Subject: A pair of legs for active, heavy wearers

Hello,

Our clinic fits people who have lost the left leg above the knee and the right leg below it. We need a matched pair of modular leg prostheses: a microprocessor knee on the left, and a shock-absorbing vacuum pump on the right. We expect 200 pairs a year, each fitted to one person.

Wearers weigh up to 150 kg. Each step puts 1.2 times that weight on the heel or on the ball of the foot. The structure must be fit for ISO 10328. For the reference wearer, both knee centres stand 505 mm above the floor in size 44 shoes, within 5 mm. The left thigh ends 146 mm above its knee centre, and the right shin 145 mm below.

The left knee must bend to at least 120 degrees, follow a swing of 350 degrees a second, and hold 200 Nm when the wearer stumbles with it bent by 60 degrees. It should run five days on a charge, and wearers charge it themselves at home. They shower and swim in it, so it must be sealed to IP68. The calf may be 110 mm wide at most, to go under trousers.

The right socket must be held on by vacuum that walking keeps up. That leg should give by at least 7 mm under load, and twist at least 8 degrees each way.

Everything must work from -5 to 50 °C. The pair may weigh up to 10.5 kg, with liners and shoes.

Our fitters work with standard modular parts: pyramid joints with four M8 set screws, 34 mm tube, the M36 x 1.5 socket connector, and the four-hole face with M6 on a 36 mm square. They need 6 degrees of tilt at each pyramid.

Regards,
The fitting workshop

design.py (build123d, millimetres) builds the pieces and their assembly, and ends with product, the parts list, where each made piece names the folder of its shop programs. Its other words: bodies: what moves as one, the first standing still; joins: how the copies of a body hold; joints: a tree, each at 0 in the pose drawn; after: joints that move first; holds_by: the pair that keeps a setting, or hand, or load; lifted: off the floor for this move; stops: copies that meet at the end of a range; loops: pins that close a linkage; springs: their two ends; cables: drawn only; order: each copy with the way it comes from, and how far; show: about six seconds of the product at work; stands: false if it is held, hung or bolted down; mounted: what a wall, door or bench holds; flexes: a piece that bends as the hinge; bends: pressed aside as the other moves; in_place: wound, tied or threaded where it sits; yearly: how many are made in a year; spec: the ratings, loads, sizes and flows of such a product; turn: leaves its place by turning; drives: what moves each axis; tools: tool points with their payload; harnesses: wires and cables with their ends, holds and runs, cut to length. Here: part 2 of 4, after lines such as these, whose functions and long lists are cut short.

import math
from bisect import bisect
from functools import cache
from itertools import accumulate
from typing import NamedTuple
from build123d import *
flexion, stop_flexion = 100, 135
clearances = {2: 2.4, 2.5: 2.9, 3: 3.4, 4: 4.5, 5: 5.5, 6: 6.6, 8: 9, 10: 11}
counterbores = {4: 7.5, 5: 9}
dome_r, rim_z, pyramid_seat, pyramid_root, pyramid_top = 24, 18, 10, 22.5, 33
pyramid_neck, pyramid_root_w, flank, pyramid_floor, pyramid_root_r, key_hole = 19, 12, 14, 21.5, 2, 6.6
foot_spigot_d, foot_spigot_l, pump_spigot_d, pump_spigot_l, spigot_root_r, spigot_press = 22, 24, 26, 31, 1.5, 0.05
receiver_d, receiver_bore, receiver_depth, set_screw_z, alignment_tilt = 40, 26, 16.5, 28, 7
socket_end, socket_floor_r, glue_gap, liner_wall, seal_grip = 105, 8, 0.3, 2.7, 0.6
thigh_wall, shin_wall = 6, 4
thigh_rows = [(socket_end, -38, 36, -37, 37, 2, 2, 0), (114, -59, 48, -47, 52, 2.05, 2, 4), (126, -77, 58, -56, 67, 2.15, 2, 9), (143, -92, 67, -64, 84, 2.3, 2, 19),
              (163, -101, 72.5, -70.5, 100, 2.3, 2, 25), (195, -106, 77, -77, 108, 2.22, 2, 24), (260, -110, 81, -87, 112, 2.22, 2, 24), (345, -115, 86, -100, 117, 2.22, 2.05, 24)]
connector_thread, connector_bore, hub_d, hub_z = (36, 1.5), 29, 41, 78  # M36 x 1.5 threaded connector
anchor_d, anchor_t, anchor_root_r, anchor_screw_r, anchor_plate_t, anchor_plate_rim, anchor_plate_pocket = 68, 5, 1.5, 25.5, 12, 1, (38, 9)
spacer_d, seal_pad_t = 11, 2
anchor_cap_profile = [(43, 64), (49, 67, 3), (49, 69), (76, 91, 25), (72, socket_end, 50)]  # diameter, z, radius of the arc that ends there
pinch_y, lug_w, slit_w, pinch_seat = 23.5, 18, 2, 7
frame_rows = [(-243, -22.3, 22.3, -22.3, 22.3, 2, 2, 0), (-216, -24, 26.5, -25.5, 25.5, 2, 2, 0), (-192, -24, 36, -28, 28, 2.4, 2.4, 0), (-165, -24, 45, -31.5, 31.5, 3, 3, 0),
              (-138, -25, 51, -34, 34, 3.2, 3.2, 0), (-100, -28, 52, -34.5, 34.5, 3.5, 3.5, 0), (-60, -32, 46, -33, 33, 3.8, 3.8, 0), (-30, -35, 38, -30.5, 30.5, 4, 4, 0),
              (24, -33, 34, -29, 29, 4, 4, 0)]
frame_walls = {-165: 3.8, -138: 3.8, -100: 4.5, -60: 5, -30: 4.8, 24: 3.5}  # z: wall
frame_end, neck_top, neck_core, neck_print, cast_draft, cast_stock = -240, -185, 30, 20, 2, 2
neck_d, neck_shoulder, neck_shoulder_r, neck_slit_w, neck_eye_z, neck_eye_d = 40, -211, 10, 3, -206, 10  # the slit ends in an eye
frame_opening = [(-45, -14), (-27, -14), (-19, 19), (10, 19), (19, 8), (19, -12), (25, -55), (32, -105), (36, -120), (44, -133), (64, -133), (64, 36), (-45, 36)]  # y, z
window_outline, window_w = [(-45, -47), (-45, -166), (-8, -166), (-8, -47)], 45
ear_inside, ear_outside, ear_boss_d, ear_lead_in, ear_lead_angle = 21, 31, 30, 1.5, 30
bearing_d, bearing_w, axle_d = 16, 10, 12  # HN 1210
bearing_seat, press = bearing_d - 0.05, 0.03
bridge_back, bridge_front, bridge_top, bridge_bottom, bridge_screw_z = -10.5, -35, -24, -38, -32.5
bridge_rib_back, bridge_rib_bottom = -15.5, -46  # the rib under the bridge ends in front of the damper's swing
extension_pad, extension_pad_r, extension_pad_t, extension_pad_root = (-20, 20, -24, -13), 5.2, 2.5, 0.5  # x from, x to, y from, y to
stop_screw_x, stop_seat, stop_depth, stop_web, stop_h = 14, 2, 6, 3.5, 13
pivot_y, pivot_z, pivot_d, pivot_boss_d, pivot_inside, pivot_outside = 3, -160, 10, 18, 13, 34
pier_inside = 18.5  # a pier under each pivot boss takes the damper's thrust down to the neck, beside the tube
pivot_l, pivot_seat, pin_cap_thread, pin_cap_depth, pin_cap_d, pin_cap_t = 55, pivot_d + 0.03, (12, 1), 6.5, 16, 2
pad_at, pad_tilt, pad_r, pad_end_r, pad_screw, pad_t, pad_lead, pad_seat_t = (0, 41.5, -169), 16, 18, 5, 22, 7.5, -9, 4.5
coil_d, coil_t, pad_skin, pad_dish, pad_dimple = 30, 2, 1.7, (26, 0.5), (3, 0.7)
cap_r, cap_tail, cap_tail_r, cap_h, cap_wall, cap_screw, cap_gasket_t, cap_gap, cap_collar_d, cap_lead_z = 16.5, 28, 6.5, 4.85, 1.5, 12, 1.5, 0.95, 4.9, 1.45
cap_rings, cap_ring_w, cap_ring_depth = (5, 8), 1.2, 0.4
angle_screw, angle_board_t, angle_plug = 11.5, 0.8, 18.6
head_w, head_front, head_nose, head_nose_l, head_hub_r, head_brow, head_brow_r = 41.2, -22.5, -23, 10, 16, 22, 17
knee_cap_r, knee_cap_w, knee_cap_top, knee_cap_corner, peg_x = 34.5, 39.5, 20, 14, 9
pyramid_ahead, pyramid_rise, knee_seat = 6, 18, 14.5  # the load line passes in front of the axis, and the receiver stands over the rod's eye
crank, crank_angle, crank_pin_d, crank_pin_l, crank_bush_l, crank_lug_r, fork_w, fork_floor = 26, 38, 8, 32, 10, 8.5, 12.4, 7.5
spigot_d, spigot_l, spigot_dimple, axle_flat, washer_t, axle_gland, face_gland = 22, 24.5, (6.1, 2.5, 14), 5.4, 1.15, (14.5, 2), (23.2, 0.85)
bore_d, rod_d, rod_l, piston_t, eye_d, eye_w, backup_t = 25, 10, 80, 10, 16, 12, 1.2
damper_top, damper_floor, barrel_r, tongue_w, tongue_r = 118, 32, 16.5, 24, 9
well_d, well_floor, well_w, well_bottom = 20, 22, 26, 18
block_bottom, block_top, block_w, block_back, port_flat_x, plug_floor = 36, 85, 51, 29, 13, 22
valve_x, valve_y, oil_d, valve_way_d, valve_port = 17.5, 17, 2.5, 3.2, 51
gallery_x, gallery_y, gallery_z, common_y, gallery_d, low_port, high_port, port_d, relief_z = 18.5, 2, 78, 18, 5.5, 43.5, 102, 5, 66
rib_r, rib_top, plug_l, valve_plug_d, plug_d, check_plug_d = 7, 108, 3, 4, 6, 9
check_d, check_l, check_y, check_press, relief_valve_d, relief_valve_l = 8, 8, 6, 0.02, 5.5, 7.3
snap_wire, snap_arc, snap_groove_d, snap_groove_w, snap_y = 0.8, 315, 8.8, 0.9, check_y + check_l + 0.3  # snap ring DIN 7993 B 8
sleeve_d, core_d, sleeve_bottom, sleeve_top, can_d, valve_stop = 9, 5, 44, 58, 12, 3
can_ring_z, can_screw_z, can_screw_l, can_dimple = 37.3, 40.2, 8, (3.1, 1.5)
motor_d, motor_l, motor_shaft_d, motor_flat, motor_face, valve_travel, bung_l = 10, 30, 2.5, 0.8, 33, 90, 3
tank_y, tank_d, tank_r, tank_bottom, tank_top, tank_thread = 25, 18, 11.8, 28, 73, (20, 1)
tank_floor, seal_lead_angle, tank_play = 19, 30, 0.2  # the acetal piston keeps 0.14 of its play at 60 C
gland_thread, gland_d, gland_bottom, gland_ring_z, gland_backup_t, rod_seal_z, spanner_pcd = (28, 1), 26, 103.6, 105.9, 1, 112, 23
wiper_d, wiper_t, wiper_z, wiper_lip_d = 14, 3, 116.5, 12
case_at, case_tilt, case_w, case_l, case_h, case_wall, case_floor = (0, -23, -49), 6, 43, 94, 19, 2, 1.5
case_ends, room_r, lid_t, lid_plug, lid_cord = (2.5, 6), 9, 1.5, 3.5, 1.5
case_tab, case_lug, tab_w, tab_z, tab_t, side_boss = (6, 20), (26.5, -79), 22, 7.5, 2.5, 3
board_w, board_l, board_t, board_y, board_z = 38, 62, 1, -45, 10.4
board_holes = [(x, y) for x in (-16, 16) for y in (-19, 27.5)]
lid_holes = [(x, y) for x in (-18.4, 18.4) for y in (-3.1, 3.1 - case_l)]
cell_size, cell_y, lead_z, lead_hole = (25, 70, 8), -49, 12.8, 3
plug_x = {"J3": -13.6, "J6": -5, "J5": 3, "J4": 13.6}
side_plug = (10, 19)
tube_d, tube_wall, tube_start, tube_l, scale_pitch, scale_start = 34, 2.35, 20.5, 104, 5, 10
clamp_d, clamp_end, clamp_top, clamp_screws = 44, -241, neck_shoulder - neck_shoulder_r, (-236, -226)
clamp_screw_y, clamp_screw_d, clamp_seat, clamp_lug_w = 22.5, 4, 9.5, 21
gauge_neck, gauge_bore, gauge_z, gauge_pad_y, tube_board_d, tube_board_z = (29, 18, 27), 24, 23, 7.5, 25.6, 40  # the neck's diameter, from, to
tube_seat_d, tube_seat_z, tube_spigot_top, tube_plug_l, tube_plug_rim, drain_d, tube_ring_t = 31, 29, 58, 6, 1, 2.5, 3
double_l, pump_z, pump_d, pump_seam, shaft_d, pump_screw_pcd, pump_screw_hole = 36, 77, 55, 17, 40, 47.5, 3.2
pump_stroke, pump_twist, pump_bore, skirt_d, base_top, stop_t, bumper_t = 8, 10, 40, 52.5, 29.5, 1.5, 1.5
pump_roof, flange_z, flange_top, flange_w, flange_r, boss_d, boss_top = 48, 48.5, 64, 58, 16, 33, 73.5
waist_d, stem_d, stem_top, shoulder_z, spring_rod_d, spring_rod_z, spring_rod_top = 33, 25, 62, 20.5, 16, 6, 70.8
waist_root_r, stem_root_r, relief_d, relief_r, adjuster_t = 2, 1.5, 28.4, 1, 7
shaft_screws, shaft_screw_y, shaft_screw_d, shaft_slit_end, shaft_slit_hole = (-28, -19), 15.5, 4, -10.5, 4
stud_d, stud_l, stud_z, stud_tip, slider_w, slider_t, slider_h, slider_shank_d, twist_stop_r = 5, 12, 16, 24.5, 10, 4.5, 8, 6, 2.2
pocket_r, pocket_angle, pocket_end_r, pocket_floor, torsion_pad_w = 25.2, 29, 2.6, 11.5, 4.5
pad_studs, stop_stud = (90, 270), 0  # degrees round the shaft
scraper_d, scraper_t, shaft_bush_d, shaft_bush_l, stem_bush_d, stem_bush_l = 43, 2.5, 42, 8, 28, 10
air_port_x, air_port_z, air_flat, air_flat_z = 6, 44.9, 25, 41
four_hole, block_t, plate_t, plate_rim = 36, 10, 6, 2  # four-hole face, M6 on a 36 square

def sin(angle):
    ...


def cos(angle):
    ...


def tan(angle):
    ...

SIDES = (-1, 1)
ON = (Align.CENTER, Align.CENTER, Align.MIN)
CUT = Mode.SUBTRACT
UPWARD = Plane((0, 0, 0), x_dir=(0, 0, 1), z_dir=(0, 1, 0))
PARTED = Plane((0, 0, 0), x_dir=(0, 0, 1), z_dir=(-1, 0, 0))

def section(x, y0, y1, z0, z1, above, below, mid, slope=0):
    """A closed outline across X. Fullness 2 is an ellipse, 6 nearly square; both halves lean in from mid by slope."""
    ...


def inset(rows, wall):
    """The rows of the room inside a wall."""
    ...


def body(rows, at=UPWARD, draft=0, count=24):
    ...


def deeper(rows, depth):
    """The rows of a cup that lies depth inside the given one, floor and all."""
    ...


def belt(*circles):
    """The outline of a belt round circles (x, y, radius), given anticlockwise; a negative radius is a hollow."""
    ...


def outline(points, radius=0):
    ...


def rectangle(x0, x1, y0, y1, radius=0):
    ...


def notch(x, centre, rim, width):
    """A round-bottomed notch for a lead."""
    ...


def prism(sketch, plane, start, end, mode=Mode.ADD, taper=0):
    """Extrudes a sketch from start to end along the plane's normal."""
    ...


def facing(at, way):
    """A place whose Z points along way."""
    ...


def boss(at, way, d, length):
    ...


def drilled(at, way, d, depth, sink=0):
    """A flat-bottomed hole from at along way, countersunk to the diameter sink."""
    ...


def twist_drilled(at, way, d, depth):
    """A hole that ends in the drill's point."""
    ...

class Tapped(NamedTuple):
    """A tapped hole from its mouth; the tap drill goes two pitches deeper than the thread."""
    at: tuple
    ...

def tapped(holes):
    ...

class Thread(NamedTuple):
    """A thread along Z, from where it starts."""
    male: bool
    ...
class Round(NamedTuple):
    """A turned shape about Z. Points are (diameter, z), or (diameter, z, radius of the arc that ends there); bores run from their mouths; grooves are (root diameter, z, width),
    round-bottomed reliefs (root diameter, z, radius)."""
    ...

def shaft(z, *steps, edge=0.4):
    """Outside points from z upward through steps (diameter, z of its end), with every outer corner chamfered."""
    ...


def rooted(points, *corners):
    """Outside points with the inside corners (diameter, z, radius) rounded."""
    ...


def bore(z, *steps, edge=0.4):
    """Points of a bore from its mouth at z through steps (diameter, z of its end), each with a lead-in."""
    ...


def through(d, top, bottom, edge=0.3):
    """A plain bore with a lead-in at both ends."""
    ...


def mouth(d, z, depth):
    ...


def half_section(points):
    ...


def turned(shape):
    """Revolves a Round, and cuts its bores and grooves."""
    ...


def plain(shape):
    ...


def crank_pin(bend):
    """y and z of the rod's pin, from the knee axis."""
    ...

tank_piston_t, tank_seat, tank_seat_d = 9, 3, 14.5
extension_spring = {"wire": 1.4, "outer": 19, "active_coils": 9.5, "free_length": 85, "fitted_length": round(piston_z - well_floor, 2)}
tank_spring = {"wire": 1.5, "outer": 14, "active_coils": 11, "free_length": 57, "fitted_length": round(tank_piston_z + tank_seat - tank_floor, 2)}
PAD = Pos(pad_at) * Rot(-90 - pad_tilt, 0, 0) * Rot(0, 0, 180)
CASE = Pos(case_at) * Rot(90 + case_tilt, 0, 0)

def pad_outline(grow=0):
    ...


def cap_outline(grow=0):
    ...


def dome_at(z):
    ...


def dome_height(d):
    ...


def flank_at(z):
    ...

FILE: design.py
set_screw_places = [Rot(0, 0, turn) * facing((flank_at(set_screw_z), 0, set_screw_z - rim_z), (cos(flank), 0, -sin(flank))) for turn in range(0, 360, 90)]
OTHER_END = Pos(0, 0, double_l) * Rot(180, 0, 0)


def receiver_taps(end=Location()):
    return [Tapped(tuple((end * place * Pos(0, 0, 14.4)).position), tuple(-Plane(end * place).z_dir), 8, 12) for place in set_screw_places]


receiver_seat = [(dome_at(rim_z), 0), (receiver_bore, dome_height(receiver_bore) - rim_z, dome_r)]
receiver_barrel = [(receiver_d - 3, 0), (receiver_d, 1.5), (receiver_d, 13)]
socket_receiver_top = hub_z + 10 - rim_z
socket_receiver_round = Round([(receiver_d - 6, 0), (receiver_d, 3), receiver_barrel[-1], (connector_thread[0], 16),
                               (connector_thread[0], socket_receiver_top - 1), (connector_thread[0] - 2, socket_receiver_top)],
                              [[*receiver_seat, (receiver_bore, 4)], [*bore(socket_receiver_top, (connector_bore, receiver_depth - 5)), (receiver_bore, 3)]],
                              [(connector_thread[0] - 2.2, socket_receiver_top - 13.5, 3)], threads=[Thread(True, *connector_thread, socket_receiver_top, socket_receiver_top - 12)])
tube_bore, neck_root_r = tube_d - 2 * tube_wall, 1
tube_receiver_round = Round([*receiver_barrel, (36, 16), (tube_d, gauge_neck[1]), (tube_seat_d, gauge_neck[1]), (tube_seat_d, tube_seat_z), (tube_bore - 0.1, tube_seat_z),
                             (tube_bore - 0.1, tube_spigot_top - 0.4), (tube_bore - 0.9, tube_spigot_top)],
                            [[*receiver_seat, (receiver_bore, receiver_depth)], bore(tube_spigot_top, (tube_board_d + 0.4, tube_board_z), (gauge_bore, receiver_depth + 2), edge=0.2)])
double_receiver_round = Round([*receiver_barrel, (receiver_d - 4, 16), (receiver_d - 4, double_l - 16), *((d, double_l - z) for d, z in receiver_barrel[::-1])],
                              [[*receiver_seat, (receiver_bore, double_l)], [(dome_at(rim_z), double_l), (receiver_bore, double_l - receiver_seat[1][1], -dome_r)]])


def receiver(shape, taps):
    with BuildPart() as piece:
        turned(shape)
        for tap in taps:
            drilled(*tap)
    return piece.part


def make_socket_receiver():
    return receiver(socket_receiver_round, receiver_taps())


def make_tube_receiver():
    """The whole load passes the thin neck that carries the gauges; the tube's end hangs free over it."""
    d, start, end = gauge_neck
    with BuildPart() as piece:
        add(receiver(tube_receiver_round, receiver_taps()))
        revolve(Plane.XZ * rectangle(d / 2, d, start, end, neck_root_r), Axis.Z, mode=CUT)
    return piece.part


def make_double_receiver():
    return receiver(double_receiver_round, receiver_taps() + receiver_taps(OTHER_END))


# Lamination anchor and tube clamp

def lugged_ring(d, screw_y, width=lug_w, screw_d=5):
    """A ring with the two lugs of a pinch screw behind it."""
    with BuildSketch() as sketch:
        Circle(d / 2)
        add(rectangle(-width / 2, width / 2, 0, screw_y + screw_d / 2 + 2, 2))
        fillet(sketch.vertices().filter_by(lambda v: abs(math.hypot(v.X, v.Y) - d / 2) < 1e-3 and v.Y > 1), 5.5)
    return sketch.sketch


def pinch_hole(y, z, d=5, seat=pinch_seat):
    drilled((seat, y, z), (1, 0, 0), counterbores[d], 20)
    drilled((0, y, z), (1, 0, 0), clearances[d], 20)
    drilled((0, y, z), (-1, 0, 0), d, 20)


pinch_z, anchor_z, anchor_plate_z = hub_z + 5.5, socket_end - anchor_t, socket_end + thigh_wall
anchor_plate_top = anchor_plate_z + anchor_plate_t
anchor_taps = [Tapped((anchor_screw_r * cos(a), anchor_screw_r * sin(a), socket_end), (0, 0, -1), 6, anchor_t + anchor_root_r) for a in range(0, 360, 60)]
anchor_round = Round(shaft(hub_z, (2 * pinch_y + 14, anchor_z), (anchor_d, socket_end), edge=0.3),
                     [bore(hub_z, (connector_thread[0], hub_z + 13), (connector_thread[0] - connector_thread[1], socket_end, 0))], threads=[Thread(False, *connector_thread, hub_z, hub_z + 13)])


def make_anchor():
    with BuildPart() as piece:
        prism(lugged_ring(hub_d, pinch_y), Plane.XY, hub_z, anchor_z)
        turned(Round(shaft(anchor_z, (anchor_d, socket_end), edge=0.3)))
        fillet(piece.faces().filter_by(Plane.XY).sort_by(Axis.Z)[1].inner_wires()[0].edges(), anchor_root_r)
        revolve(half_section(anchor_round.bores[0]), Axis.Z, mode=CUT)
        prism(rectangle(-slit_w / 2, slit_w / 2, 0, 40), Plane.XY, hub_z, socket_end, CUT)
        pinch_hole(pinch_y, pinch_z)
        tapped(anchor_taps)
    return piece.part


spacer_round, block_spacer_round = (Round(shaft(0, (spacer_d, length), edge=0.3), through(clearances[6], length, 0, 0.2)) for length in (thigh_wall, block_t + shin_wall))


def make_socket_spacer():
    """It passes through the thigh socket's floor, so that the screw's preload goes from metal to metal and none of it into the plastic."""
    return plain(spacer_round)


def make_block_spacer():
    """The same through the attachment block and the shin socket's floor."""
    return plain(block_spacer_round)


def make_anchor_plate():
    with BuildPart() as piece:
        add(Solid.make_loft([UPWARD * section(*row) for row in inset(deeper(thigh_rows, thigh_wall), glue_gap)]))
        fillet(piece.edges().group_by(Axis.Z)[0], socket_floor_r - thigh_wall)
        split(bisect_by=Plane.XY.offset(anchor_plate_top - anchor_plate_rim), keep=Keep.BOTTOM)
        extrude(piece.faces().sort_by(Axis.Z)[-1], anchor_plate_rim)
        drilled((0, 0, anchor_plate_z), (0, 0, 1), *anchor_plate_pocket)
        for x, y, _ in (tap.at for tap in anchor_taps):
            drilled((x, y, anchor_plate_top), (0, 0, -1), clearances[6], anchor_plate_t, 13.44)
    return piece.part


def make_anchor_pad():
    """It covers the screws' heads, which are set in sealant, and is peeled off to reach them."""
    with BuildPart() as piece:
        Cylinder(anchor_d / 2, seal_pad_t, align=ON)
    return piece.part


def make_anchor_cap():
    lug_room = 2 * pinch_y + 12
    with BuildPart() as piece:
        turned(Round(anchor_cap_profile, [[(anchor_d + 0.4, socket_end), (anchor_d + 0.4, anchor_z - 0.5), (lug_room, hub_z + 8), (hub_d + 1, hub_z - 3),
                                           (connector_thread[0] + 1, hub_z - 10), (connector_thread[0] + 1, anchor_cap_profile[0][1])]]))
        prism(belt((0, 0, hub_d / 2 + 1), *((side * (lug_w / 2 - 2), pinch_y + 2.5, 2.6) for side in (1, -1))), Plane.XY, hub_z - 0.5, anchor_z, CUT)
        drilled((0, pinch_y, pinch_z), (1, 0, 0), counterbores[5] + 0.5, anchor_d)  # for the pinch screw and its key
    return piece.part


neck_bore, clamp_blank = tube_d + 0.03, 2 * clamp_screw_y + 12
clamp_round = Round(shaft(clamp_end, (clamp_blank, clamp_top), edge=0), [bore(clamp_top, (neck_d, frame_end), (tube_d + 1, clamp_end, 0), edge=0.5)])


def clamp_outline():
    return lugged_ring(clamp_d, clamp_screw_y, clamp_lug_w, clamp_screw_d)


def make_tube_clamp():
    """A collar that draws the frame's slit neck shut on the tube. Its lip stops on the neck's end."""
    with BuildPart() as piece:
        prism(clamp_outline(), Plane.XY, clamp_end, clamp_top)
        revolve(half_section(clamp_round.bores[0]), Axis.Z, mode=CUT)
        prism(rectangle(-slit_w / 2, slit_w / 2, 0, 40), Plane.XY, clamp_end, clamp_top, CUT)
        for z in clamp_screws:
            pinch_hole(clamp_screw_y, z, clamp_screw_d, clamp_seat)
    return piece.part


tube_round = Round(shaft(0, (tube_d, tube_l)), [bore(0, (tube_seat_d + 0.3, tube_seat_z - tube_start), (tube_bore, tube_l), edge=0.2), mouth(tube_bore, tube_l, -0.5)])
drain_at = (tube_d / 2, 0, tube_spigot_top + tube_plug_rim + drain_d / 2 - 0.5 - tube_start)
tube_plug_round = Round(shaft(-tube_plug_l, (tube_board_d + 0.3, 0), (tube_bore - 0.1, tube_plug_rim), edge=0.3), through(lead_hole, tube_plug_rim, -tube_plug_l))
tick_w, tick_depths = 0.6, [(z, 0.5 if z % 25 == 0 else 0.2) for z in range(scale_start, tube_l - 4, scale_pitch)]


def make_sensor_tube():
    with BuildPart() as piece:
        turned(tube_round)
        for z, depth in tick_depths:
            prism(rectangle(-10, 10, -20, depth - tube_d / 2), Plane.XY, z - tick_w / 2, z + tick_w / 2, CUT)
        prism(outline([(0, tick_w / 2 - tube_d / 2), *((side * tick_w, -tick_w / 2 - tube_d / 2) for side in SIDES)]), Plane.XY, 0, tube_l, CUT)
        drilled(drain_at, (-1, 0, 0), drain_d, 2 * tube_wall)
    return piece.part


def make_tube_ring():
    return ring(tube_d, gauge_neck[0] + 0.6, tube_ring_t)


def make_tube_plug():
    """Bonded into the receiver, with the lead's jacket potted in its hole, it shuts gauges and board in; the tube drains above it."""
    return plain(tube_plug_round)


# Knee frame

neck_fit = neck_d - 0.05
case_holes = [(side * x, y) for x, y in (case_tab, case_lug) for side in SIDES]
lug_seat = (CASE * Pos(*case_lug, tab_z)).position
frame_taps = {
    "caps": [Tapped((side * ear_outside, y, 0), (-side, 0, 0), 2.5, 6) for side in SIDES for y in (-cap_screw, cap_screw)],
    "angle": [Tapped((ear_outside, 0, z), (-1, 0, 0), 2, 4.5) for z in (-angle_screw, angle_screw)],
    "stop": [Tapped((side * stop_screw_x, bridge_back, bridge_screw_z), (0, -1, 0), 3, 7) for side in SIDES],
    "case": [Tapped(tuple((CASE * Pos(x, y, tab_z)).position), tuple(-Plane(CASE).z_dir), 3, 6.5) for x, y in case_holes],
    "pad": [Tapped(tuple((PAD * Pos(0, side * pad_screw, 0)).position), tuple(-Plane(PAD).z_dir), 3, 6) for side in SIDES]}


def drafted(points, radius, half_width):
    """A side outline drawn out to both sides of the parting, with draft."""
    with BuildPart() as block:
        for side in SIDES:
            prism(outline(points, radius), Plane.YZ, 0, side * half_width, taper=cast_draft)
    return block.part


@cache
def frame_prints():
    """The core where it passes through the frame's openings."""
    return drafted(frame_opening, 7, 46), drafted(window_outline, 5, window_w / 2)


def frame_outside(stock):
    """The frame's outer form, with stock on the faces that are machined."""
    with BuildPart() as form:
        add(body(frame_rows, PARTED, cast_draft))
        for side in SIDES:
            prism(cap_outline(1), Plane.YZ, side * 18, side * (ear_outside + stock), taper=cast_draft)
            with Locations(facing((side * 18, pivot_y, pivot_z), (side, 0, 0))):
                Cone(pivot_boss_d / 2 + 1, pivot_boss_d / 2, pivot_outside + stock - 18, align=ON)
            prism(rectangle(lug_seat.Y - cast_stock, lug_seat.Y + 10, lug_seat.Z - 6, lug_seat.Z + 6, 2), Plane.YZ, side * 18, side * (lug_seat.X + 4.5), taper=cast_draft)
    return form.part


def neck_print_core():
    boss((0, 0, frame_end - neck_print), (0, 0, 1), neck_core, neck_top + 1 - frame_end + neck_print)


def frame_room():
    """The frame's inside, round its bosses and the bridge."""
    with BuildPart() as room:
        *middle, last = (row for z, wall in frame_walls.items() for row in inset(frame_rows, wall) if row[0] == z)
        add(body([(neck_top, -19, 27, -21, 21, 2.3, 2.3, 0), (neck_top + 5, -20, 34, -24.5, 24.5, 2.6, 2.6, 0), *middle, (last[0] + 2, *last[1:])], PARTED))
        neck_print_core()
        for side in SIDES:
            prism(belt((0, 0, ear_boss_d / 2), (-16, bridge_top - 4, 8)), Plane.YZ, side * (ear_inside + ear_lead_in), side * 40, CUT)
            with Locations(facing((side * (ear_inside + ear_lead_in), 0, 0), (-side, 0, 0))):  # the cone leads the face seal in
                Cone(ear_boss_d / 2, ear_boss_d / 2 - (ear_lead_in + cast_stock) / tan(ear_lead_angle), ear_lead_in + cast_stock, align=ON, mode=CUT)
            drilled((side * pivot_inside, pivot_y, pivot_z), (side, 0, 0), pivot_boss_d, 30)
            prism(belt((pivot_y, pivot_z, pivot_boss_d / 2), (pivot_y, neck_top, pivot_boss_d / 2)), Plane.YZ, side * pier_inside, side * 40, CUT)
            prism(rectangle(*sorted((side * window_w / 2, side * 45)), lug_seat.Z - 5, lug_seat.Z + 5, 3), Plane.XZ, -lug_seat.Y - 10, 40, CUT)
        back, top = bridge_back + cast_stock, bridge_top + cast_stock
        prism(outline([(-45, top), (back, top), (back, bridge_bottom), (bridge_rib_back, bridge_bottom), (bridge_rib_back, bridge_rib_bottom), (-45, bridge_rib_bottom)], 2),
              Plane.YZ, -40, 40, CUT)
        prism(pad_outline(1), Plane(PAD), -pad_seat_t, 20, CUT)
    return room.part


def make_frame():
    with BuildPart() as piece:
        add(frame_outside(0))
        add(frame_room(), mode=CUT)
        for core_print in frame_prints():
            add(core_print, mode=CUT)
        prism(rectangle(-40, 40, -40, 40), Plane.XY, frame_end, frame_end - 10, CUT)
        revolve(half_section(bore(frame_end, (neck_bore, neck_top + 1), edge=0.5)), Axis.Z, mode=CUT)  # for the 34 mm modular tube
        revolve(Plane.XZ * rectangle(neck_fit / 2, 2 * neck_d, frame_end - 2 * neck_shoulder_r, neck_shoulder, neck_shoulder_r), Axis.Z, mode=CUT)
        prism(notch(0, neck_eye_z, frame_end, neck_slit_w), Plane.XZ, 0, -neck_d, CUT)
        drilled((0, 0, neck_eye_z), (0, 1, 0), neck_eye_d, neck_d)
        prism(ear_gap(bridge_bottom - 9), Plane.XZ, -30, -bridge_back, CUT)
        prism(ear_gap(-ear_boss_d / 2), Plane.XZ, 0, ear_boss_d / 2, CUT)
        for top, back in bridge_pockets:
            prism(ear_gap(bridge_top, 1, top), Plane.XZ, -back, 50, CUT)
        with Locations((0, 0, extension_pad_z)):
            add(make_extension_pad(), mode=CUT)
        for seat in (rectangle(-tab_w / 2 - 1, tab_w / 2 + 1, 0, 40), rectangle(-40, 40, case_lug[1] - 10, case_lug[1] + 10)):
            prism(seat, Plane(CASE), tab_z, 30, CUT)
        prism(rectangle(-40, 40, -60, 60), Plane(PAD), 0, 20, CUT)
        drilled((PAD * Pos(0, pad_lead, 0)).position, -Plane(PAD).z_dir, 8, pad_seat_t + 1)
        for side in SIDES:
            drilled((side * ear_outside, 0, 0), (-side, 0, 0), bearing_seat, ear_outside, bearing_d + 0.8)
            for d, depth in ((pin_cap_thread[0], pin_cap_depth), (pin_cap_thread[0] - pin_cap_thread[1], pin_cap_depth + 2), (pivot_seat, pivot_outside)):
                drilled((side * pivot_outside, pivot_y, pivot_z), (-side, 0, 0), d, depth)
        tapped(sum(frame_taps.values(), []))
    return piece.part


def ear_gap(bottom, relief=0, top=40):
    return rectangle(-ear_inside - relief, ear_inside + relief, bottom, top, 3.2)


extension_pad_z = head_nose - extension_pad_t
bridge_pockets = [(0, -ear_boss_d / 2 - 1), (-ear_boss_d / 2, bridge_back + 1)]  # z of the top and y of the floor: both spare the faces on which the seals run
pin_cap_tip = pivot_l / 2 + 0.2 - pivot_outside
pin_cap_round = Round(shaft(pin_cap_tip, (8, pin_cap_tip + 1.4), (pin_cap_thread[0], 0, 0.6), (pin_cap_d, pin_cap_t)), grooves=[(pin_cap_thread[0] - 1.5, -0.8, 1.6)],
                      threads=[Thread(True, *pin_cap_thread, pin_cap_tip + 1.4, -1.6)])
pin_cap_holes = [(side * 3.5, 0, pin_cap_t) for side in SIDES]
pin_cap_threads = [{"male": False, "d": pin_cap_thread[0], "pitch": pin_cap_thread[1], "from": (side * pivot_outside, pivot_y, pivot_z),
                    "to": (side * (pivot_outside - pin_cap_depth), pivot_y, pivot_z)} for side in SIDES]


def make_pin_cap():
    """Two of these keep the damper's pin, which slides out for service."""
    with BuildPart() as piece:
        turned(pin_cap_round)
        for at in pin_cap_holes:
            drilled(at, (0, 0, -1), 2, 2)
    return piece.part


def extension_pad_outline():
    return rectangle(*extension_pad, extension_pad_r)


def make_extension_pad():
    """Polyurethane of 60 Shore D, in a shallow pocket whose walls are over one and a half times as thick as they are high."""
    with BuildPart() as piece:
        prism(extension_pad_outline(), Plane.XY, 0, extension_pad_t)
        fillet(piece.edges().group_by(Axis.Z)[0], extension_pad_root)
    return piece.part


def head_outline():
    """Lug, top, front, nose, a hollow behind it, and the hub."""
    return belt((*crank_pin(0), crank_lug_r), (crank_pin(0)[0] - 3, head_top - 8, 8), (head_front + 1, head_top - 1, 1), (head_front + 0.5, head_nose + 0.5, 0.5),
                (head_front + head_nose_l, head_nose + 2, 2), (-4, -head_hub_r - 6, -6.2), (0, 0, head_hub_r))


def make_flexion_stop():
    """The lugs of the head land in it at full flexion."""
    with BuildPart() as piece:
        prism(rectangle(-19, 19, bridge_top - stop_h, bridge_top, 2), Plane.XZ, -bridge_back - stop_depth, -bridge_back)
        prism(rectangle(-fork_w / 2, fork_w / 2, bridge_back + stop_web, 0), Plane.XY, bridge_bottom, 0, CUT)
        prism(Rot(0, 0, -stop_flexion) * head_outline(), Plane.YZ, -30, 30, CUT)
        for side in SIDES:
            drilled((side * stop_screw_x, bridge_back, bridge_screw_z), (0, 1, 0), clearances[3], 12)
            drilled((side * stop_screw_x, bridge_back + stop_seat, bridge_screw_z), (0, 1, 0), 6.2, 12)
    return piece.part


def pivot_cap(lead):
    with BuildPart() as piece:
        prism(cap_outline(), Plane.XY, 0, cap_h)
        chamfer(piece.edges().group_by(Axis.Z)[-1], 0.6)
        prism(cap_room(), Plane.XY, 0, cap_h - 1.5, CUT)
        for r in cap_rings:
            revolve(Plane.XZ * rectangle(r - cap_ring_w, r, cap_h - cap_ring_depth, cap_h), Axis.Z, mode=CUT)
        for side in SIDES:
            boss((side * cap_screw, 0, 0), (0, 0, -1), cap_collar_d, cap_gap)
            drilled((side * cap_screw, 0, cap_h), (0, 0, -1), clearances[2.5], cap_h + cap_gap, 5.6)
        if lead:
            prism(notch(0, cap_lead_z, 0, 2.6), Plane.XZ, cap_tail, cap_tail + 10, CUT)
    return piece.part


def cap_room():
    with BuildSketch() as sketch:
        add(cap_outline(-cap_wall))
        with GridLocations(2 * cap_screw + 6, 0, 2, 1):
            SlotCenterToCenter(6, 7.6, mode=CUT)
    return sketch.sketch


def make_pivot_cap():
    return pivot_cap(False)


def make_sensor_cap():
    return pivot_cap(True)


def make_cap_gasket():
    with BuildPart() as piece:
        prism(cap_outline() - cap_room(), Plane.XY, 0, cap_gasket_t)
        with GridLocations(2 * cap_screw, 0, 2, 1):
            Hole(cap_collar_d / 2)
    return piece.part


def make_charging_pad():
    """Coil, magnet and the end of the lead's jacket are potted in its hollow; the resin is not drawn"""
    with BuildPart() as piece:
        prism(pad_outline(), Plane.XY, 0, pad_t)
        fillet(piece.edges().group_by(Axis.Z)[-1], 1.5)
        drilled((0, 0, 0), (0, 0, 1), coil_d + 0.6, pad_t - pad_skin)
        drilled((0, 0, pad_t), (0, 0, -1), *pad_dish, pad_dish[0] + 2 * pad_dish[1])
        drilled((0, 0, pad_t), (0, 0, -1), *pad_dimple)
        for side in SIDES:
            drilled((0, side * pad_screw, pad_t), (0, 0, -1), clearances[3], pad_t, 6.72)
    return piece.part


# Knee head and axle

washer_seat, head_top = head_w / 2 - face_gland[1], pyramid_rise + knee_seat
axle_tap = Tapped((0, 0, -head_hub_r), (0, 0, 1), 6, head_hub_r - axle_flat + 0.5)
spigot_tap = Tapped((0, head_front, spigot_dimple[2]), (0, 1, 0), 6, 1 - head_front - pyramid_ahead - spigot_d / 2)


def fork_slot():
    return rectangle(-fork_w / 2, fork_w / 2, fork_floor, 45)


def head_plan():
    """Its top is rounded in front, where it enters the protector's opening."""
    return rectangle(-head_w / 2 - 0.2, head_w / 2 + 0.2, head_front - 0.2, 45, head_brow_r)


def make_knee_head():
    with BuildPart() as piece:
        prism(head_outline(), Plane.YZ, -head_w / 2, head_w / 2)
        prism(fork_slot(), Plane.XY, head_nose, head_top, CUT)
        prism(rectangle(-30, 30, -30, 0) - head_plan(), Plane.XY, head_brow, head_top, CUT)
        drilled((0, -pyramid_ahead, head_top), (0, 0, -1), spigot_d, spigot_l + 0.5, spigot_d + 2 * spigot_root_r)
        for tap in (axle_tap, spigot_tap):
            drilled(*tap)
        for side in SIDES:
            drilled((side * head_w / 2, 0, 0), (-side, 0, 0), *face_gland)
            drilled((side * washer_seat, 0, 0), (-side, 0, 0), *axle_gland)
            drilled((side * (washer_seat - axle_gland[1]), 0, 0), (-side, 0, 0), axle_d, head_w / 2, axle_d + 0.6)
            drilled((side * head_w / 2, *crank_pin(0)), (-side, 0, 0), crank_pin_d + 2, head_w, crank_pin_d + 2.8)
            drilled((side * peg_x, head_front, 0), (0, 1, 0), 5, 5)
    return piece.part


journal_d, axle_half, cup_d, cup_depth, magnet = axle_d - 0.03, ear_outside - 0.5, 8, 4, (5, 3)
axle_round = Round(shaft(-axle_half, (journal_d, axle_half), edge=0.6), [bore(axle_half, (cup_d, axle_half - cup_depth), edge=0.2)])


def make_axle():
    with BuildPart() as piece:
        turned(axle_round)
        prism(rectangle(-10, 10, axle_flat, 10), Plane.XY, -5, 5, CUT)
    return piece.part


magnet_cup_round = Round(shaft(0, (cup_d - 0.06, cup_depth), edge=0.2), [bore(cup_depth, (magnet[0] + 0.05, cup_depth - magnet[1]), edge=0)])


def make_magnet_cup():
    return plain(magnet_cup_round)


def ring(outer, inner, length):
    with BuildPart() as piece:
        Cylinder(outer / 2, length, align=ON)
        Hole(inner / 2)
    return piece.part


washer_d, washer_bore = 19.6, axle_d + 0.3


def make_thrust_washer():
    """It lies in the head's recess, sets the head's end play, and is the inner wall of the face seal's groove."""
    return ring(washer_d, washer_bore, washer_t)


# Damper

def damper_outlines():
    """Plans of the body's upper barrel with its rib, valve block, lower barrel and spring well."""
    barrel, corner = (0, 0, barrel_r), block_w / 2 - 5
    upper = belt(barrel, (gallery_x, gallery_y, rib_r))
    block = belt(barrel, (corner, -1, 5), (corner, block_back - 5, 5), (0, tank_y, tank_r), (-corner, block_back - 5, 5), (-corner, -1, 5))
    lower = belt((0, 0, barrel_r - 1), (valve_x, valve_y, -7.4), (0, tank_y, tank_r), (-valve_x, valve_y, -7.4))
    return upper, block, lower, rectangle(-well_w / 2, well_w / 2, -well_w / 2, well_w / 2, 7.5)


def tongue_outline():
    return belt((0, 0, tongue_r), (0, well_bottom + 1, tongue_r))


gland_seat = [(gland_thread[0], damper_top - 7.5), (gland_thread[0] - gland_thread[1], damper_top - 9.5, 0)]
bore_lead_z = high_port - port_d / 2  # the gland's wider bore takes the piston's seal past the upper port, and a cone leads it in below
main_bore = [*bore(damper_top, *gland_seat, (gland_d, bore_lead_z, 0.5)),
             *bore(bore_lead_z - (gland_d - bore_d) / 2 / tan(seal_lead_angle), (bore_d, damper_floor + 1), (bore_d - 0.5, damper_floor), (well_d, well_floor), edge=0)]
can_seat = [(can_d, block_bottom + 7, 0.4), (can_d - 0.3, block_bottom + 10)]
valve_bore = bore(block_bottom, *can_seat, (sleeve_d, sleeve_top, 0.2), (sleeve_d - 0.5, sleeve_top + 0.6), edge=0)
tank_lead_z = tank_bottom + 9  # a cone leads the O-ring from the thread's core into the bore
tank_bore = [*bore(tank_bottom, (tank_thread[0], tank_bottom + 7), (tank_thread[0] - tank_thread[1], tank_lead_z, 0)),
             (tank_d, tank_lead_z + tank_thread[1] / 2 / tan(seal_lead_angle)), (tank_d, tank_top), (tank_d - 0.5, tank_top), (tank_d - 0.5, tank_top + 0.6)]
damper_threads = [Thread(False, *gland_thread, damper_top, main_bore[2][1]), Thread(False, *tank_thread, tank_bottom, tank_bore[2][1], (0, tank_y))]


def valve_seat(x, z, plug, d, tight, outlet):
    """A reamed seat for a press-in valve, between the low-pressure side and a chamber's gallery."""
    return (x, block_back, z), (0, -1, 0), [(plug, block_back - plug_floor), (d - tight, block_back - check_y), (d - 0.2, block_back + 0.5 - check_y), (outlet, block_back - gallery_y)]


# Cross drillings: mouth, way, steps of (diameter, depth). A plug sits at the bottom of the first step.
galleries = [*(((side * gallery_x, gallery_y, block_bottom), (0, 0, 1), [(plug_d, 4.5), (gallery_d, top - block_bottom)]) for side, top in ((-1, gallery_z + 3), (1, high_port))),
             ((block_w / 2, common_y, gallery_z), (-1, 0, 0), [(plug_d, 3.2), (gallery_d, block_w / 2 + gallery_x)])]
ports = [*(((side * block_w / 2, gallery_y, z), (-side, 0, 0), [(plug_d, 3.5), (port_d, 15)]) for side, z in zip(SIDES, (low_port, high_port))),
         *(((side * valve_x, block_back, valve_port), (0, -1, 0), [(valve_plug_d, block_back - plug_floor), (valve_way_d, block_back - gallery_y)]) for side in SIDES)]

# Seats of the two check valves, and of the relief valve that bridges the flexion valve
valve_seats = [*(valve_seat(side * gallery_x, gallery_z, check_plug_d, check_d, check_press, port_d) for side in SIDES),
               valve_seat(-gallery_x, relief_z, plug_d, relief_valve_d, press, valve_way_d)]
plugged = {d: [way for way in galleries + ports + valve_seats if way[2][0][0] == d] for d in (valve_plug_d, plug_d, check_plug_d)}
can_screw_y = valve_y + can_d / 2 - can_dimple[1] + can_screw_l
can_screw_taps = [Tapped((side * valve_x, block_back, can_screw_z), (0, -1, 0), 3, can_screw_l) for side in SIDES]
fill_tap = Tapped((0, tank_y + 4, block_top), (0, 0, -1), 4, block_top - tank_top)
riser_ways = [((x, y, z), (0, 0, 1), [(3, gallery_z + 0.5 - z)]) for x, y, z in ((0, common_y + 0.5, tank_top), (-valve_x, valve_y, sleeve_top), (valve_x, valve_y, sleeve_top))]


def make_damper_body():
    upper, block, lower, well = damper_outlines()
    with BuildPart() as piece:
        boss((0, 0, rib_top), (0, 0, 1), 2 * barrel_r, damper_top - rib_top)
        prism(upper, Plane.XY, block_top, rib_top)
        prism(block, Plane.XY, block_bottom, block_top)
        prism(lower, Plane.XY, tank_bottom, block_bottom)
        prism(well, Plane.XY, well_bottom, tank_bottom)
        prism(tongue_outline(), Plane.YZ, -tongue_w / 2, tongue_w / 2)
        for side in SIDES:  # flats, on which the drills start square
            prism(rectangle(*sorted((side * port_flat_x, side * block_w)), block_back, 2 * block_back), Plane.XY, block_bottom, block_top, CUT)
        for x, y, points in ((0, 0, main_bore), (0, tank_y, tank_bore), (-valve_x, valve_y, valve_bore), (valve_x, valve_y, valve_bore)):
            revolve(Pos(x, y) * half_section(points), Axis((x, y, 0), (0, 0, 1)), mode=CUT)
        for ways, drill in ((galleries + riser_ways, twist_drilled), (ports + valve_seats, drilled)):
            for at, way, steps in ways:
                for step in steps:
                    drill(at, way, *step)
        for side in SIDES:
            drilled((side * gallery_x, snap_y - snap_groove_w / 2, gallery_z), (0, 1, 0), snap_groove_d, snap_groove_w)
        drilled(*fill_tap)
        for tap in can_screw_taps:
            drilled(*tap)
        drilled((tongue_w / 2, 0, 0), (-1, 0, 0), pivot_d + 2, tongue_w, pivot_d + 2.8)
    return piece.part


def o_ring_groove(bore_size, cord, z):
    """A piston's or spigot's groove for 17 % squeeze."""
    return round(bore_size - 1.66 * cord, 2), z, {1: 1.3, 1.5: 2, 2: 2.6}[cord]


gland_top, gland_groove = damper_top + 2.5, o_ring_groove(gland_d, 1.5, gland_ring_z)
gland_round = Round(shaft(gland_bottom, (gland_d - 0.06, damper_top - 6), (gland_thread[0], damper_top, 0.6), (2 * barrel_r - 3, gland_top)),
                    [bore(gland_bottom, (rod_d, gland_top), edge=0.3), bore(gland_top, (wiper_lip_d, wiper_z + 1), edge=0.3)],
                    [(gland_groove[0], gland_ring_z + gland_backup_t / 2, gland_groove[2] + gland_backup_t), (gland_thread[0] - 1.5, damper_top - 0.8, 1.6)],
                    [(rod_d + 3.3, rod_seal_z + backup_t / 2, 2.6 + backup_t), (wiper_d, wiper_z + wiper_t / 2, wiper_t)], [Thread(True, *gland_thread, damper_top - 6, damper_top - 1.6)])
spanner_holes = [(side * spanner_pcd / 2, 0, gland_top) for side in SIDES]


def make_gland():
    """The wiper snaps into a groove, under a lip that keeps it when the rod runs out."""
    with BuildPart() as piece:
        turned(gland_round)
        for at in spanner_holes:
            drilled(at, (0, 0, -1), 2.5, 2.2)
    return piece.part


eye_neck = -math.sqrt(eye_d ** 2 - (rod_d - 0.04) ** 2) / 2
rod_end = -rod_l - piston_t + 0.5
rod_round = Round([*shaft(rod_end, (8, -rod_l, 0.6), (rod_d - 0.04, 0))[:-2], (rod_d - 0.04, eye_neck), (eye_d, 0, eye_d / 2), (4, math.sqrt(eye_d ** 2 - 16) / 2, eye_d / 2)],
                  grooves=[(6.6, -rod_l - 0.8, 1.6)], threads=[Thread(True, 8, 1, rod_end, -rod_l - 1.6)])


def make_piston_rod():
    """The crank pin is pressed into its eye."""
    with BuildPart() as piece:
        turned(rod_round)
        for side in SIDES:
            drilled((side * eye_w / 2, 0, 0), (side, 0, 0), eye_d, 5)
        drilled((eye_w / 2, 0, 0), (-1, 0, 0), crank_pin_d - press, eye_w, crank_pin_d + 0.6)
    return piece.part


piston_groove = o_ring_groove(bore_d, 2, piston_t / 2)
piston_round = Round(shaft(0, (bore_d - 0.06, piston_t)), through(8, piston_t, 0), [(*piston_groove[:2], piston_groove[2] + 2 * backup_t)], threads=[Thread(False, 8, 1, piston_t, 0)])
collar_z, tang_z, tang_w, core_ring_z, stop_flat = sleeve_bottom - 1.5, motor_face + 4.5, 1.6, sleeve_bottom + 2.6, valve_stop - 0.03
sleeve_round = Round(shaft(collar_z + 0.1, (sleeve_d + 0.05, sleeve_top), edge=0.2), through(core_d, sleeve_top, collar_z + 0.1, 0.2), [(sleeve_d - 1.6, valve_port, 3)])
core_round = Round(shaft(tang_z, (4, collar_z), (8.5, sleeve_bottom - 0.1), (core_d - 0.03, sleeve_top - 0.5), edge=0.2), [bore(sleeve_top - 0.5, (3, valve_port - 1.5), edge=0)],
                   [o_ring_groove(core_d, 1, core_ring_z)])
coupler_top = tang_z + 3.7
coupler_round = Round(shaft(motor_face + 0.5, (5.6, coupler_top), edge=0.2), [bore(motor_face + 0.5, (motor_shaft_d, coupler_top), edge=0.2)])
coupler_tap = Tapped((0, 2.8, motor_face + 2.4), (0, -1, 0), 2, 2.4)
can_end = motor_face - motor_l - bung_l
can_round = Round(shaft(can_end, (can_d, block_bottom - 7.5), (14, block_bottom), (can_d - 0.05, collar_z - 0.05), edge=0.3),
                  [bore(can_end, (motor_d + 0.05, motor_face), (6.1, collar_z - 0.05, 0), edge=0.3)], [o_ring_groove(can_d, 1, can_ring_z)])
can_dimple_at = (0, can_d / 2, can_screw_z)
can_tap = Tapped((0, 7, motor_face - 2), (0, -1, 0), 2, 3)
tank_piston_round = Round(shaft(0, (tank_d - tank_play, tank_piston_t)), [bore(0, (tank_seat_d, tank_seat), edge=0)], [o_ring_groove(tank_d, 1.5, 6)])
tank_cap_end = tank_floor - 3
tank_cap_round = Round(shaft(tank_cap_end, (tank_d, tank_bottom - 2), (tank_thread[0] + 2, tank_bottom), (tank_thread[0], tank_bottom + 5.5, 0.6)),
                       [bore(tank_bottom + 5.5, (tank_seat_d, tank_floor), edge=0.5), bore(tank_cap_end, (1.5, tank_floor + 1), edge=0)],
                       [(tank_thread[0] - 1.5, tank_bottom + 0.8, 1.6)], threads=[Thread(True, *tank_thread, tank_bottom + 5.5, tank_bottom + 1.6)])
tank_cap_holes = [(side * 6, 0, tank_cap_end) for side in SIDES]


def make_piston():
    return plain(piston_round)


def make_valve_sleeve():
    """A groove feeds its ports whichever way it is pressed in. The lug under it stops the core at open and at shut."""
    with BuildPart() as piece:
        turned(sleeve_round)
        drilled((0, -sleeve_d, valve_port), (0, 1, 0), oil_d, 2 * sleeve_d)
        prism(rectangle(-sleeve_d, valve_stop, -sleeve_d, sleeve_d), Plane.XY, collar_z, sleeve_bottom, CUT)
        revolve(half_section(mouth(core_d, sleeve_bottom, 0.3)), Axis.Z, mode=CUT)
    return piece.part


def stop_cam():
    """Two flats at right angles, with a round between them."""
    return belt((0, 0, stop_flat), (0, 6, stop_flat), (-6, 6, stop_flat), (-6, 0, stop_flat))


def make_valve_core():
    """Open as drawn; a quarter turn shuts its cross hole. On waking, the controller runs it onto the shut stop and counts from there."""
    with BuildPart() as piece:
        turned(core_round)
        drilled((0, -core_d, valve_port), (0, 1, 0), oil_d, 2 * core_d)
        prism(rectangle(-10, 10, -10, 10) - stop_cam(), Plane.XY, collar_z, sleeve_bottom, CUT)
        for side in SIDES:
            prism(rectangle(-3, 3, *sorted((side * tang_w / 2, side * 3))), Plane.XY, tang_z, coupler_top + 0.3, CUT)
    return piece.part


def make_coupler():
    with BuildPart() as piece:
        turned(coupler_round)
        prism(rectangle(-4, 4, -tang_w / 2 - 0.02, tang_w / 2 + 0.02), Plane.XY, tang_z, coupler_top, CUT)
        drilled(*coupler_tap)
        drilled(coupler_tap.at, coupler_tap.way, coupler_tap.core[0], 6)
    return piece.part


def make_motor_can():
    """Its plain spigot is pushed in empty. The body's set screw enters its dimple, which holds it with the motor's set screw facing backward."""
    with BuildPart() as piece:
        turned(can_round)
        drilled(can_dimple_at, (0, -1, 0), *can_dimple)
        drilled(*can_tap)
    return piece.part


def make_reservoir_piston():
    return plain(tank_piston_round)


def make_reservoir_cap():
    with BuildPart() as piece:
        turned(tank_cap_round)
        for at in tank_cap_holes:
            drilled(at, (0, 0, 1), 2.5, 1.8)
    return piece.part


def coil_spring(spring):
    return ring(spring["outer"], spring["outer"] - 2 * spring["wire"], spring["fitted_length"])


def make_extension_spring():
    return coil_spring(extension_spring)


def make_reservoir_spring():
    return coil_spring(tank_spring)


# Electronics

def case_outline():
    return rectangle(-case_w / 2, case_w / 2, -case_l, 0, 3.5)


def case_room(grow=0):
    half = case_w / 2 - case_wall + grow
    return rectangle(-half, half, case_ends[1] - case_l - grow, grow - case_ends[0], room_r + grow)


def cell_room():
    """The room under the board, between the four ledges that carry it."""
    with BuildSketch() as sketch:
        add(case_room())
        with Locations(*((x + math.copysign(4, x), board_y + y) for x, y in board_holes)):
            SlotCenterToCenter(8, 5.4, mode=CUT)
        fillet(sketch.vertices().filter_by(lambda v: abs(v.X) > board_w / 2 and any(abs(v.Y - board_y - y) < 3 for _, y in board_holes)), 3.1)
    return sketch.sketch


def case_plan(feet):
    """The case with the boss of the angle lead, and with or without its tab and lugs."""
    with BuildSketch() as sketch:
        add(case_outline())
        with Locations((case_w / 2 + side_boss - 6, board_y + side_plug[1])):
            Circle(6)
        if feet:
            add(rectangle(-tab_w / 2, tab_w / 2, -5, case_tab[1] + 4, 2))
            with Locations((0, case_lug[1])):
                SlotCenterToCenter(2 * case_lug[0], 8)
        fillet(sketch.vertices().filter_by(lambda v: abs(abs(v.X) - case_w / 2) < 1e-3 and 5 < -v.Y < case_l - 5 or abs(v.Y) < 1e-3 and abs(v.X) < tab_w / 2 + 1), 3.1)
    return sketch.sketch


case_taps = {"board": [Tapped((x, board_y + y, board_z), (0, 0, -1), 2.5, 6) for x, y in board_holes], "lid": [Tapped((x, y, case_h), (0, 0, -1), 2, 5.5) for x, y in lid_holes]}
end_entries, side_entry = [(x, -case_l, lead_z) for x in plug_x.values()], (case_w / 2 + side_boss, board_y + side_plug[1], lead_z)
lid_groove, lid_ring_z, case_lead_in = (0.8 * lid_cord, 2), -1.6, 0.5  # the groove's depth under the case's wall, and its width


def make_electronics_case():
    """The leads' jackets are potted in its five round entries."""
    with BuildPart() as piece:
        prism(case_outline(), Plane.XY, 0, tab_z)
        prism(case_plan(True), Plane.XY, tab_z, tab_z + tab_t)
        prism(case_plan(False), Plane.XY, tab_z + tab_t, case_h)
        prism(case_room(), Plane.XY, board_z, case_h, CUT)
        chamfer(piece.faces().sort_by(Axis.Z)[-1].inner_wires()[0].edges(), case_lead_in)
        prism(cell_room(), Plane.XY, case_floor, board_z, CUT)
        tapped(sum(case_taps.values(), []))
        for x, y in case_holes:
            drilled((x, y, tab_z), (0, 0, 1), clearances[3], tab_t)
        for at in end_entries:
            drilled(at, (0, 1, 0), lead_hole, case_ends[1] + 3)
        drilled(side_entry, (-1, 0, 0), lead_hole, side_boss + case_wall + 1)
    return piece.part


def make_case_lid():
    """A plug with an O-ring round it, so that the seal needs no force from the screws. The radio passes through it."""
    with BuildPart() as piece:
        prism(case_outline(), Plane.XY, 0, lid_t)
        prism(case_room(-0.1), Plane.XY, -lid_plug, 0)
        prism(case_outline() - case_room(-lid_groove[0]), Plane.XY, lid_ring_z - lid_groove[1] / 2, lid_ring_z + lid_groove[1] / 2, CUT)
        for x, y in lid_holes:
            drilled((x, y, lid_t), (0, 0, -1), clearances[2], lid_t, 4.48)
    return piece.part


def make_case_gasket():
    way = case_room(lid_cord / 2 - lid_groove[0] - 0.15).wire()
    with BuildPart() as piece:
        with BuildSketch(Plane(way @ 0, z_dir=way % 0)):
            Circle(lid_cord / 2)
        sweep(path=way)
    return piece.part


def bare_board(sketch, thickness, holes, hole_d):
    with BuildPart() as piece:
        prism(sketch, Plane.XY, 0, thickness)
        for x, y in holes:
            drilled((x, y, 0), (0, 0, 1), hole_d, thickness)
    return piece.part


main_board_edge = (-board_w / 2, board_w / 2, -board_l / 2, board_l / 2)
angle_board_edge, angle_board_holes = (-6, 6, -22, 13.6), [(0, side * angle_screw) for side in SIDES]


def motor_pins(valve):
    return [f"{valve}_M1", f"{valve}_M2", "+3VS", "GND", f"{valve}_A", f"{valve}_B"]


def gauge_pins(bridge):
    return ["+3VS", f"{bridge}_P", f"{bridge}_N", "GND"]


def make_main_board():
    return bare_board(rectangle(*main_board_edge), board_t, board_holes, 2.7)


def make_angle_board():
    return bare_board(rectangle(*angle_board_edge), angle_board_t, angle_board_holes, 2.2)


def make_tube_board():
    with BuildPart() as piece:
        Cylinder(tube_board_d / 2, board_t, align=ON)
    return piece.part


# Vacuum pump

four_holes = [(x * four_hole / 2, y * four_hole / 2) for x in SIDES for y in SIDES]
pump_screws = [(pump_screw_pcd / 2 * cos(a), pump_screw_pcd / 2 * sin(a)) for a in range(45, 360, 90)]
cap_seat = base_top + stop_t
pump_piston_z, pump_piston_t = cap_seat + bumper_t, 6
shaft_end = double_l + rim_z - pyramid_seat - pump_z
flange_d = math.ceil(math.sqrt(2) * (flange_w - 2 * flange_r) + 2 * flange_r)
piston_thread, adjuster_thread, stem_seal_z = (30, 1), (22, 1), pump_roof + stem_bush_l + 1
pump_base_round = Round(shaft(0, (pump_d, pump_seam), (skirt_d - 0.06, base_top), edge=0.3),
                        [bore(0, (scraper_d, scraper_t), (shaft_bush_d, scraper_t + shaft_bush_l), (shaft_d + 0.6, base_top), edge=0.2), mouth(shaft_d + 0.6, base_top, -0.3)])
pump_cap_round = Round(shaft(pump_seam, (pump_d, flange_z), (flange_d, flange_top, 0), (boss_d, boss_top), edge=0.3),
                       [bore(pump_seam, (skirt_d, cap_seat), (pump_bore, pump_roof, 0.6), (stem_bush_d, pump_roof + stem_bush_l),
                             (stem_d + 2.4, stem_seal_z + 1, 0), (stem_d + 0.4, spring_rod_top, 0), edge=0.3)])
pump_cap_taps = {"base": [Tapped((x, y, cap_seat), (0, 0, 1), 3, 10) for x, y in pump_screws],
                 "flange": [Tapped((x, y, flange_top), (0, 0, -1), 6, 12) for x, y in four_holes],
                 "air": [Tapped((side * air_port_x, air_flat, air_port_z), (0, -1, 0), 3, 3.4) for side in SIDES]}
pump_shaft_round = Round(rooted(shaft(shaft_end, (shaft_d - 0.06, shoulder_z), (waist_d, pump_piston_z, 0.2), (piston_thread[0], pump_piston_z + pump_piston_t, 0.6), (stem_d - 0.06, stem_top, 0.8)),
                                (waist_d, shoulder_z, waist_root_r), (stem_d - 0.06, pump_piston_z + pump_piston_t, stem_root_r)),
                         [bore(shaft_end, (pump_spigot_d, shaft_end + pump_spigot_l + 0.5, 1), (adjuster_thread[0], spring_rod_z + 4, 0),
                               (adjuster_thread[0] - adjuster_thread[1], spring_rod_z + 6, 0), (spring_rod_d + 2, stem_top, 0))],
                         threads=[Thread(True, *piston_thread, pump_piston_z + pump_piston_t, pump_piston_z + 2 * relief_r),
                                  Thread(False, *adjuster_thread, shaft_end + pump_spigot_l + 0.5, spring_rod_z + 4)],
                         reliefs=[(relief_d, pump_piston_z + relief_r, relief_r)])
STUDS = [Rot(0, 0, turn) * Plane((stud_tip, 0, stud_z), x_dir=(0, 1, 0), z_dir=(-1, 0, 0)).location for turn in (*pad_studs, stop_stud)]
stud_seats = [slider_shank_d, slider_shank_d, stud_d - press]
slider_blank = math.ceil(math.hypot(slider_w, slider_h))
slider_round = Round(shaft(0, (slider_blank, slider_t, 0), (slider_shank_d + press, stud_l)))
pump_piston_round = Round(shaft(0, (pump_bore - 0.15, pump_piston_t - 1.5), (pump_bore - 1.5, pump_piston_t), edge=0.2), through(piston_thread[0], pump_piston_t, 0),
                          [o_ring_groove(pump_bore, 1.5, 2.2)], threads=[Thread(False, *piston_thread, pump_piston_t, 0)])
pump_piston_holes, pump_piston_hole = [(side * 17.2, 0, pump_piston_t) for side in SIDES], (2, 2)
adjuster_round = Round(shaft(-adjuster_t, (adjuster_thread[0], 0), edge=0.6), through(5.1, 0, -adjuster_t), threads=[Thread(True, *adjuster_thread, 0, -adjuster_t)])


def flange_outline(grow=0):
    half = flange_w / 2 + grow
    return rectangle(-half, half, -half, half, flange_r + grow)


def curved_slot(radius, start, end, width):
    with BuildSketch() as sketch:
        SlotArc(Edge.make_circle(radius, start_angle=start, end_angle=end), width)
    return sketch.sketch


pocket_middle = pocket_r - pocket_end_r
stop_edge = Vector(stud_tip - slider_t + twist_stop_r, slider_w / 2 - twist_stop_r)
stop_reach = math.sqrt((pocket_end_r - twist_stop_r) ** 2 - (pocket_middle - stop_edge.length) ** 2)
stop_angle = pump_twist + math.degrees(math.atan2(stop_edge.Y, stop_edge.X) - stop_reach / pocket_middle)
# Middle and half of the angle: a pocket behind and one in front for a slider between two pads, and one at the side whose ends the twist stop meets
base_pockets = [*((turn, pocket_angle) for turn in pad_studs), (stop_stud, stop_angle)]


def base_pocket(turn, half):
    return curved_slot(pocket_middle, turn - half, turn + half, 2 * pocket_end_r)


def make_pump_base():
    with BuildPart() as piece:
        turned(pump_base_round)
        for pocket in base_pockets:
            prism(base_pocket(*pocket), Plane.XY, pocket_floor, base_top, CUT)
        with Locations(*pump_screws):
            Hole(pump_screw_hole / 2)
    return piece.part


def make_pump_cap():
    with BuildPart() as piece:
        turned(pump_cap_round)
        prism(rectangle(-40, 40, -40, 40) - flange_outline(), Plane.XY, flange_z, flange_top, CUT)
        prism(rectangle(-20, 20, air_flat, 40), Plane.XY, air_flat_z, flange_z, CUT)
        tapped(sum(pump_cap_taps.values(), []))
        for tap in pump_cap_taps["air"]:
            drilled(tap.at, tap.way, 1.5, 8)
    return piece.part


def make_pump_shaft():
    """Its lower end is slit behind, and two screws draw it shut on the pyramid's spigot."""
    with BuildPart() as piece:
        turned(pump_shaft_round)
        for stud, d in zip(STUDS, stud_seats):
            drilled(stud.position, Plane(stud).z_dir, d, stud_l)
            drilled(stud.position, Plane(stud).z_dir, round(d) - 0.2, stud_l + 0.5)
        prism(rectangle(-slit_w / 2, slit_w / 2, 0, shaft_d), Plane.XY, shaft_end, shaft_slit_end, CUT)
        drilled((0, 0, shaft_slit_end), (0, 1, 0), shaft_slit_hole, shaft_d)
        for z in shaft_screws:
            pinch_hole(shaft_screw_y, z, shaft_screw_d)
    return piece.part


def make_pump_piston():
    with BuildPart() as piece:
        turned(pump_piston_round)
        for at in pump_piston_holes:
            drilled(at, (0, 0, -1), *pump_piston_hole)
    return piece.part


def make_adjuster():
    with BuildPart() as piece:
        turned(adjuster_round)
        with BuildSketch():
            RegularPolygon(5.1 / 2, 6, major_radius=False)
        extrude(amount=-adjuster_t, mode=CUT)
    return piece.part


def make_slider():
    """Its shank is pressed into the shaft; its head slides in grease along two pads as the pump strokes."""
    with BuildPart() as piece:
        turned(slider_round)
        Box(slider_w, slider_h, stud_l, align=ON, mode=Mode.INTERSECT)
    return piece.part


def make_twist_stop():
    """Pressed onto its stud. Its round edges fit the ends of its pocket."""
    with BuildPart() as piece:
        prism(rectangle(stud_tip - slider_t, stud_tip, -slider_w / 2, slider_w / 2, twist_stop_r), Plane.XY, stud_z - slider_h / 2, stud_z + slider_h / 2)
        drilled((stud_tip, 0, stud_z), (-1, 0, 0), stud_seats[-1], slider_t)
    return piece.part


def torsion_pad_outline():
    """It fills the pocket from its end to the slider, and is 0.2 longer."""
    with BuildSketch() as sketch:
        add(curved_slot(pocket_r - torsion_pad_w / 2 - 0.1, 0, pocket_angle + 0.6, torsion_pad_w))
        add(rectangle(0, 30, slider_w / 2 - 0.2, 30), mode=Mode.INTERSECT)
    return sketch.sketch
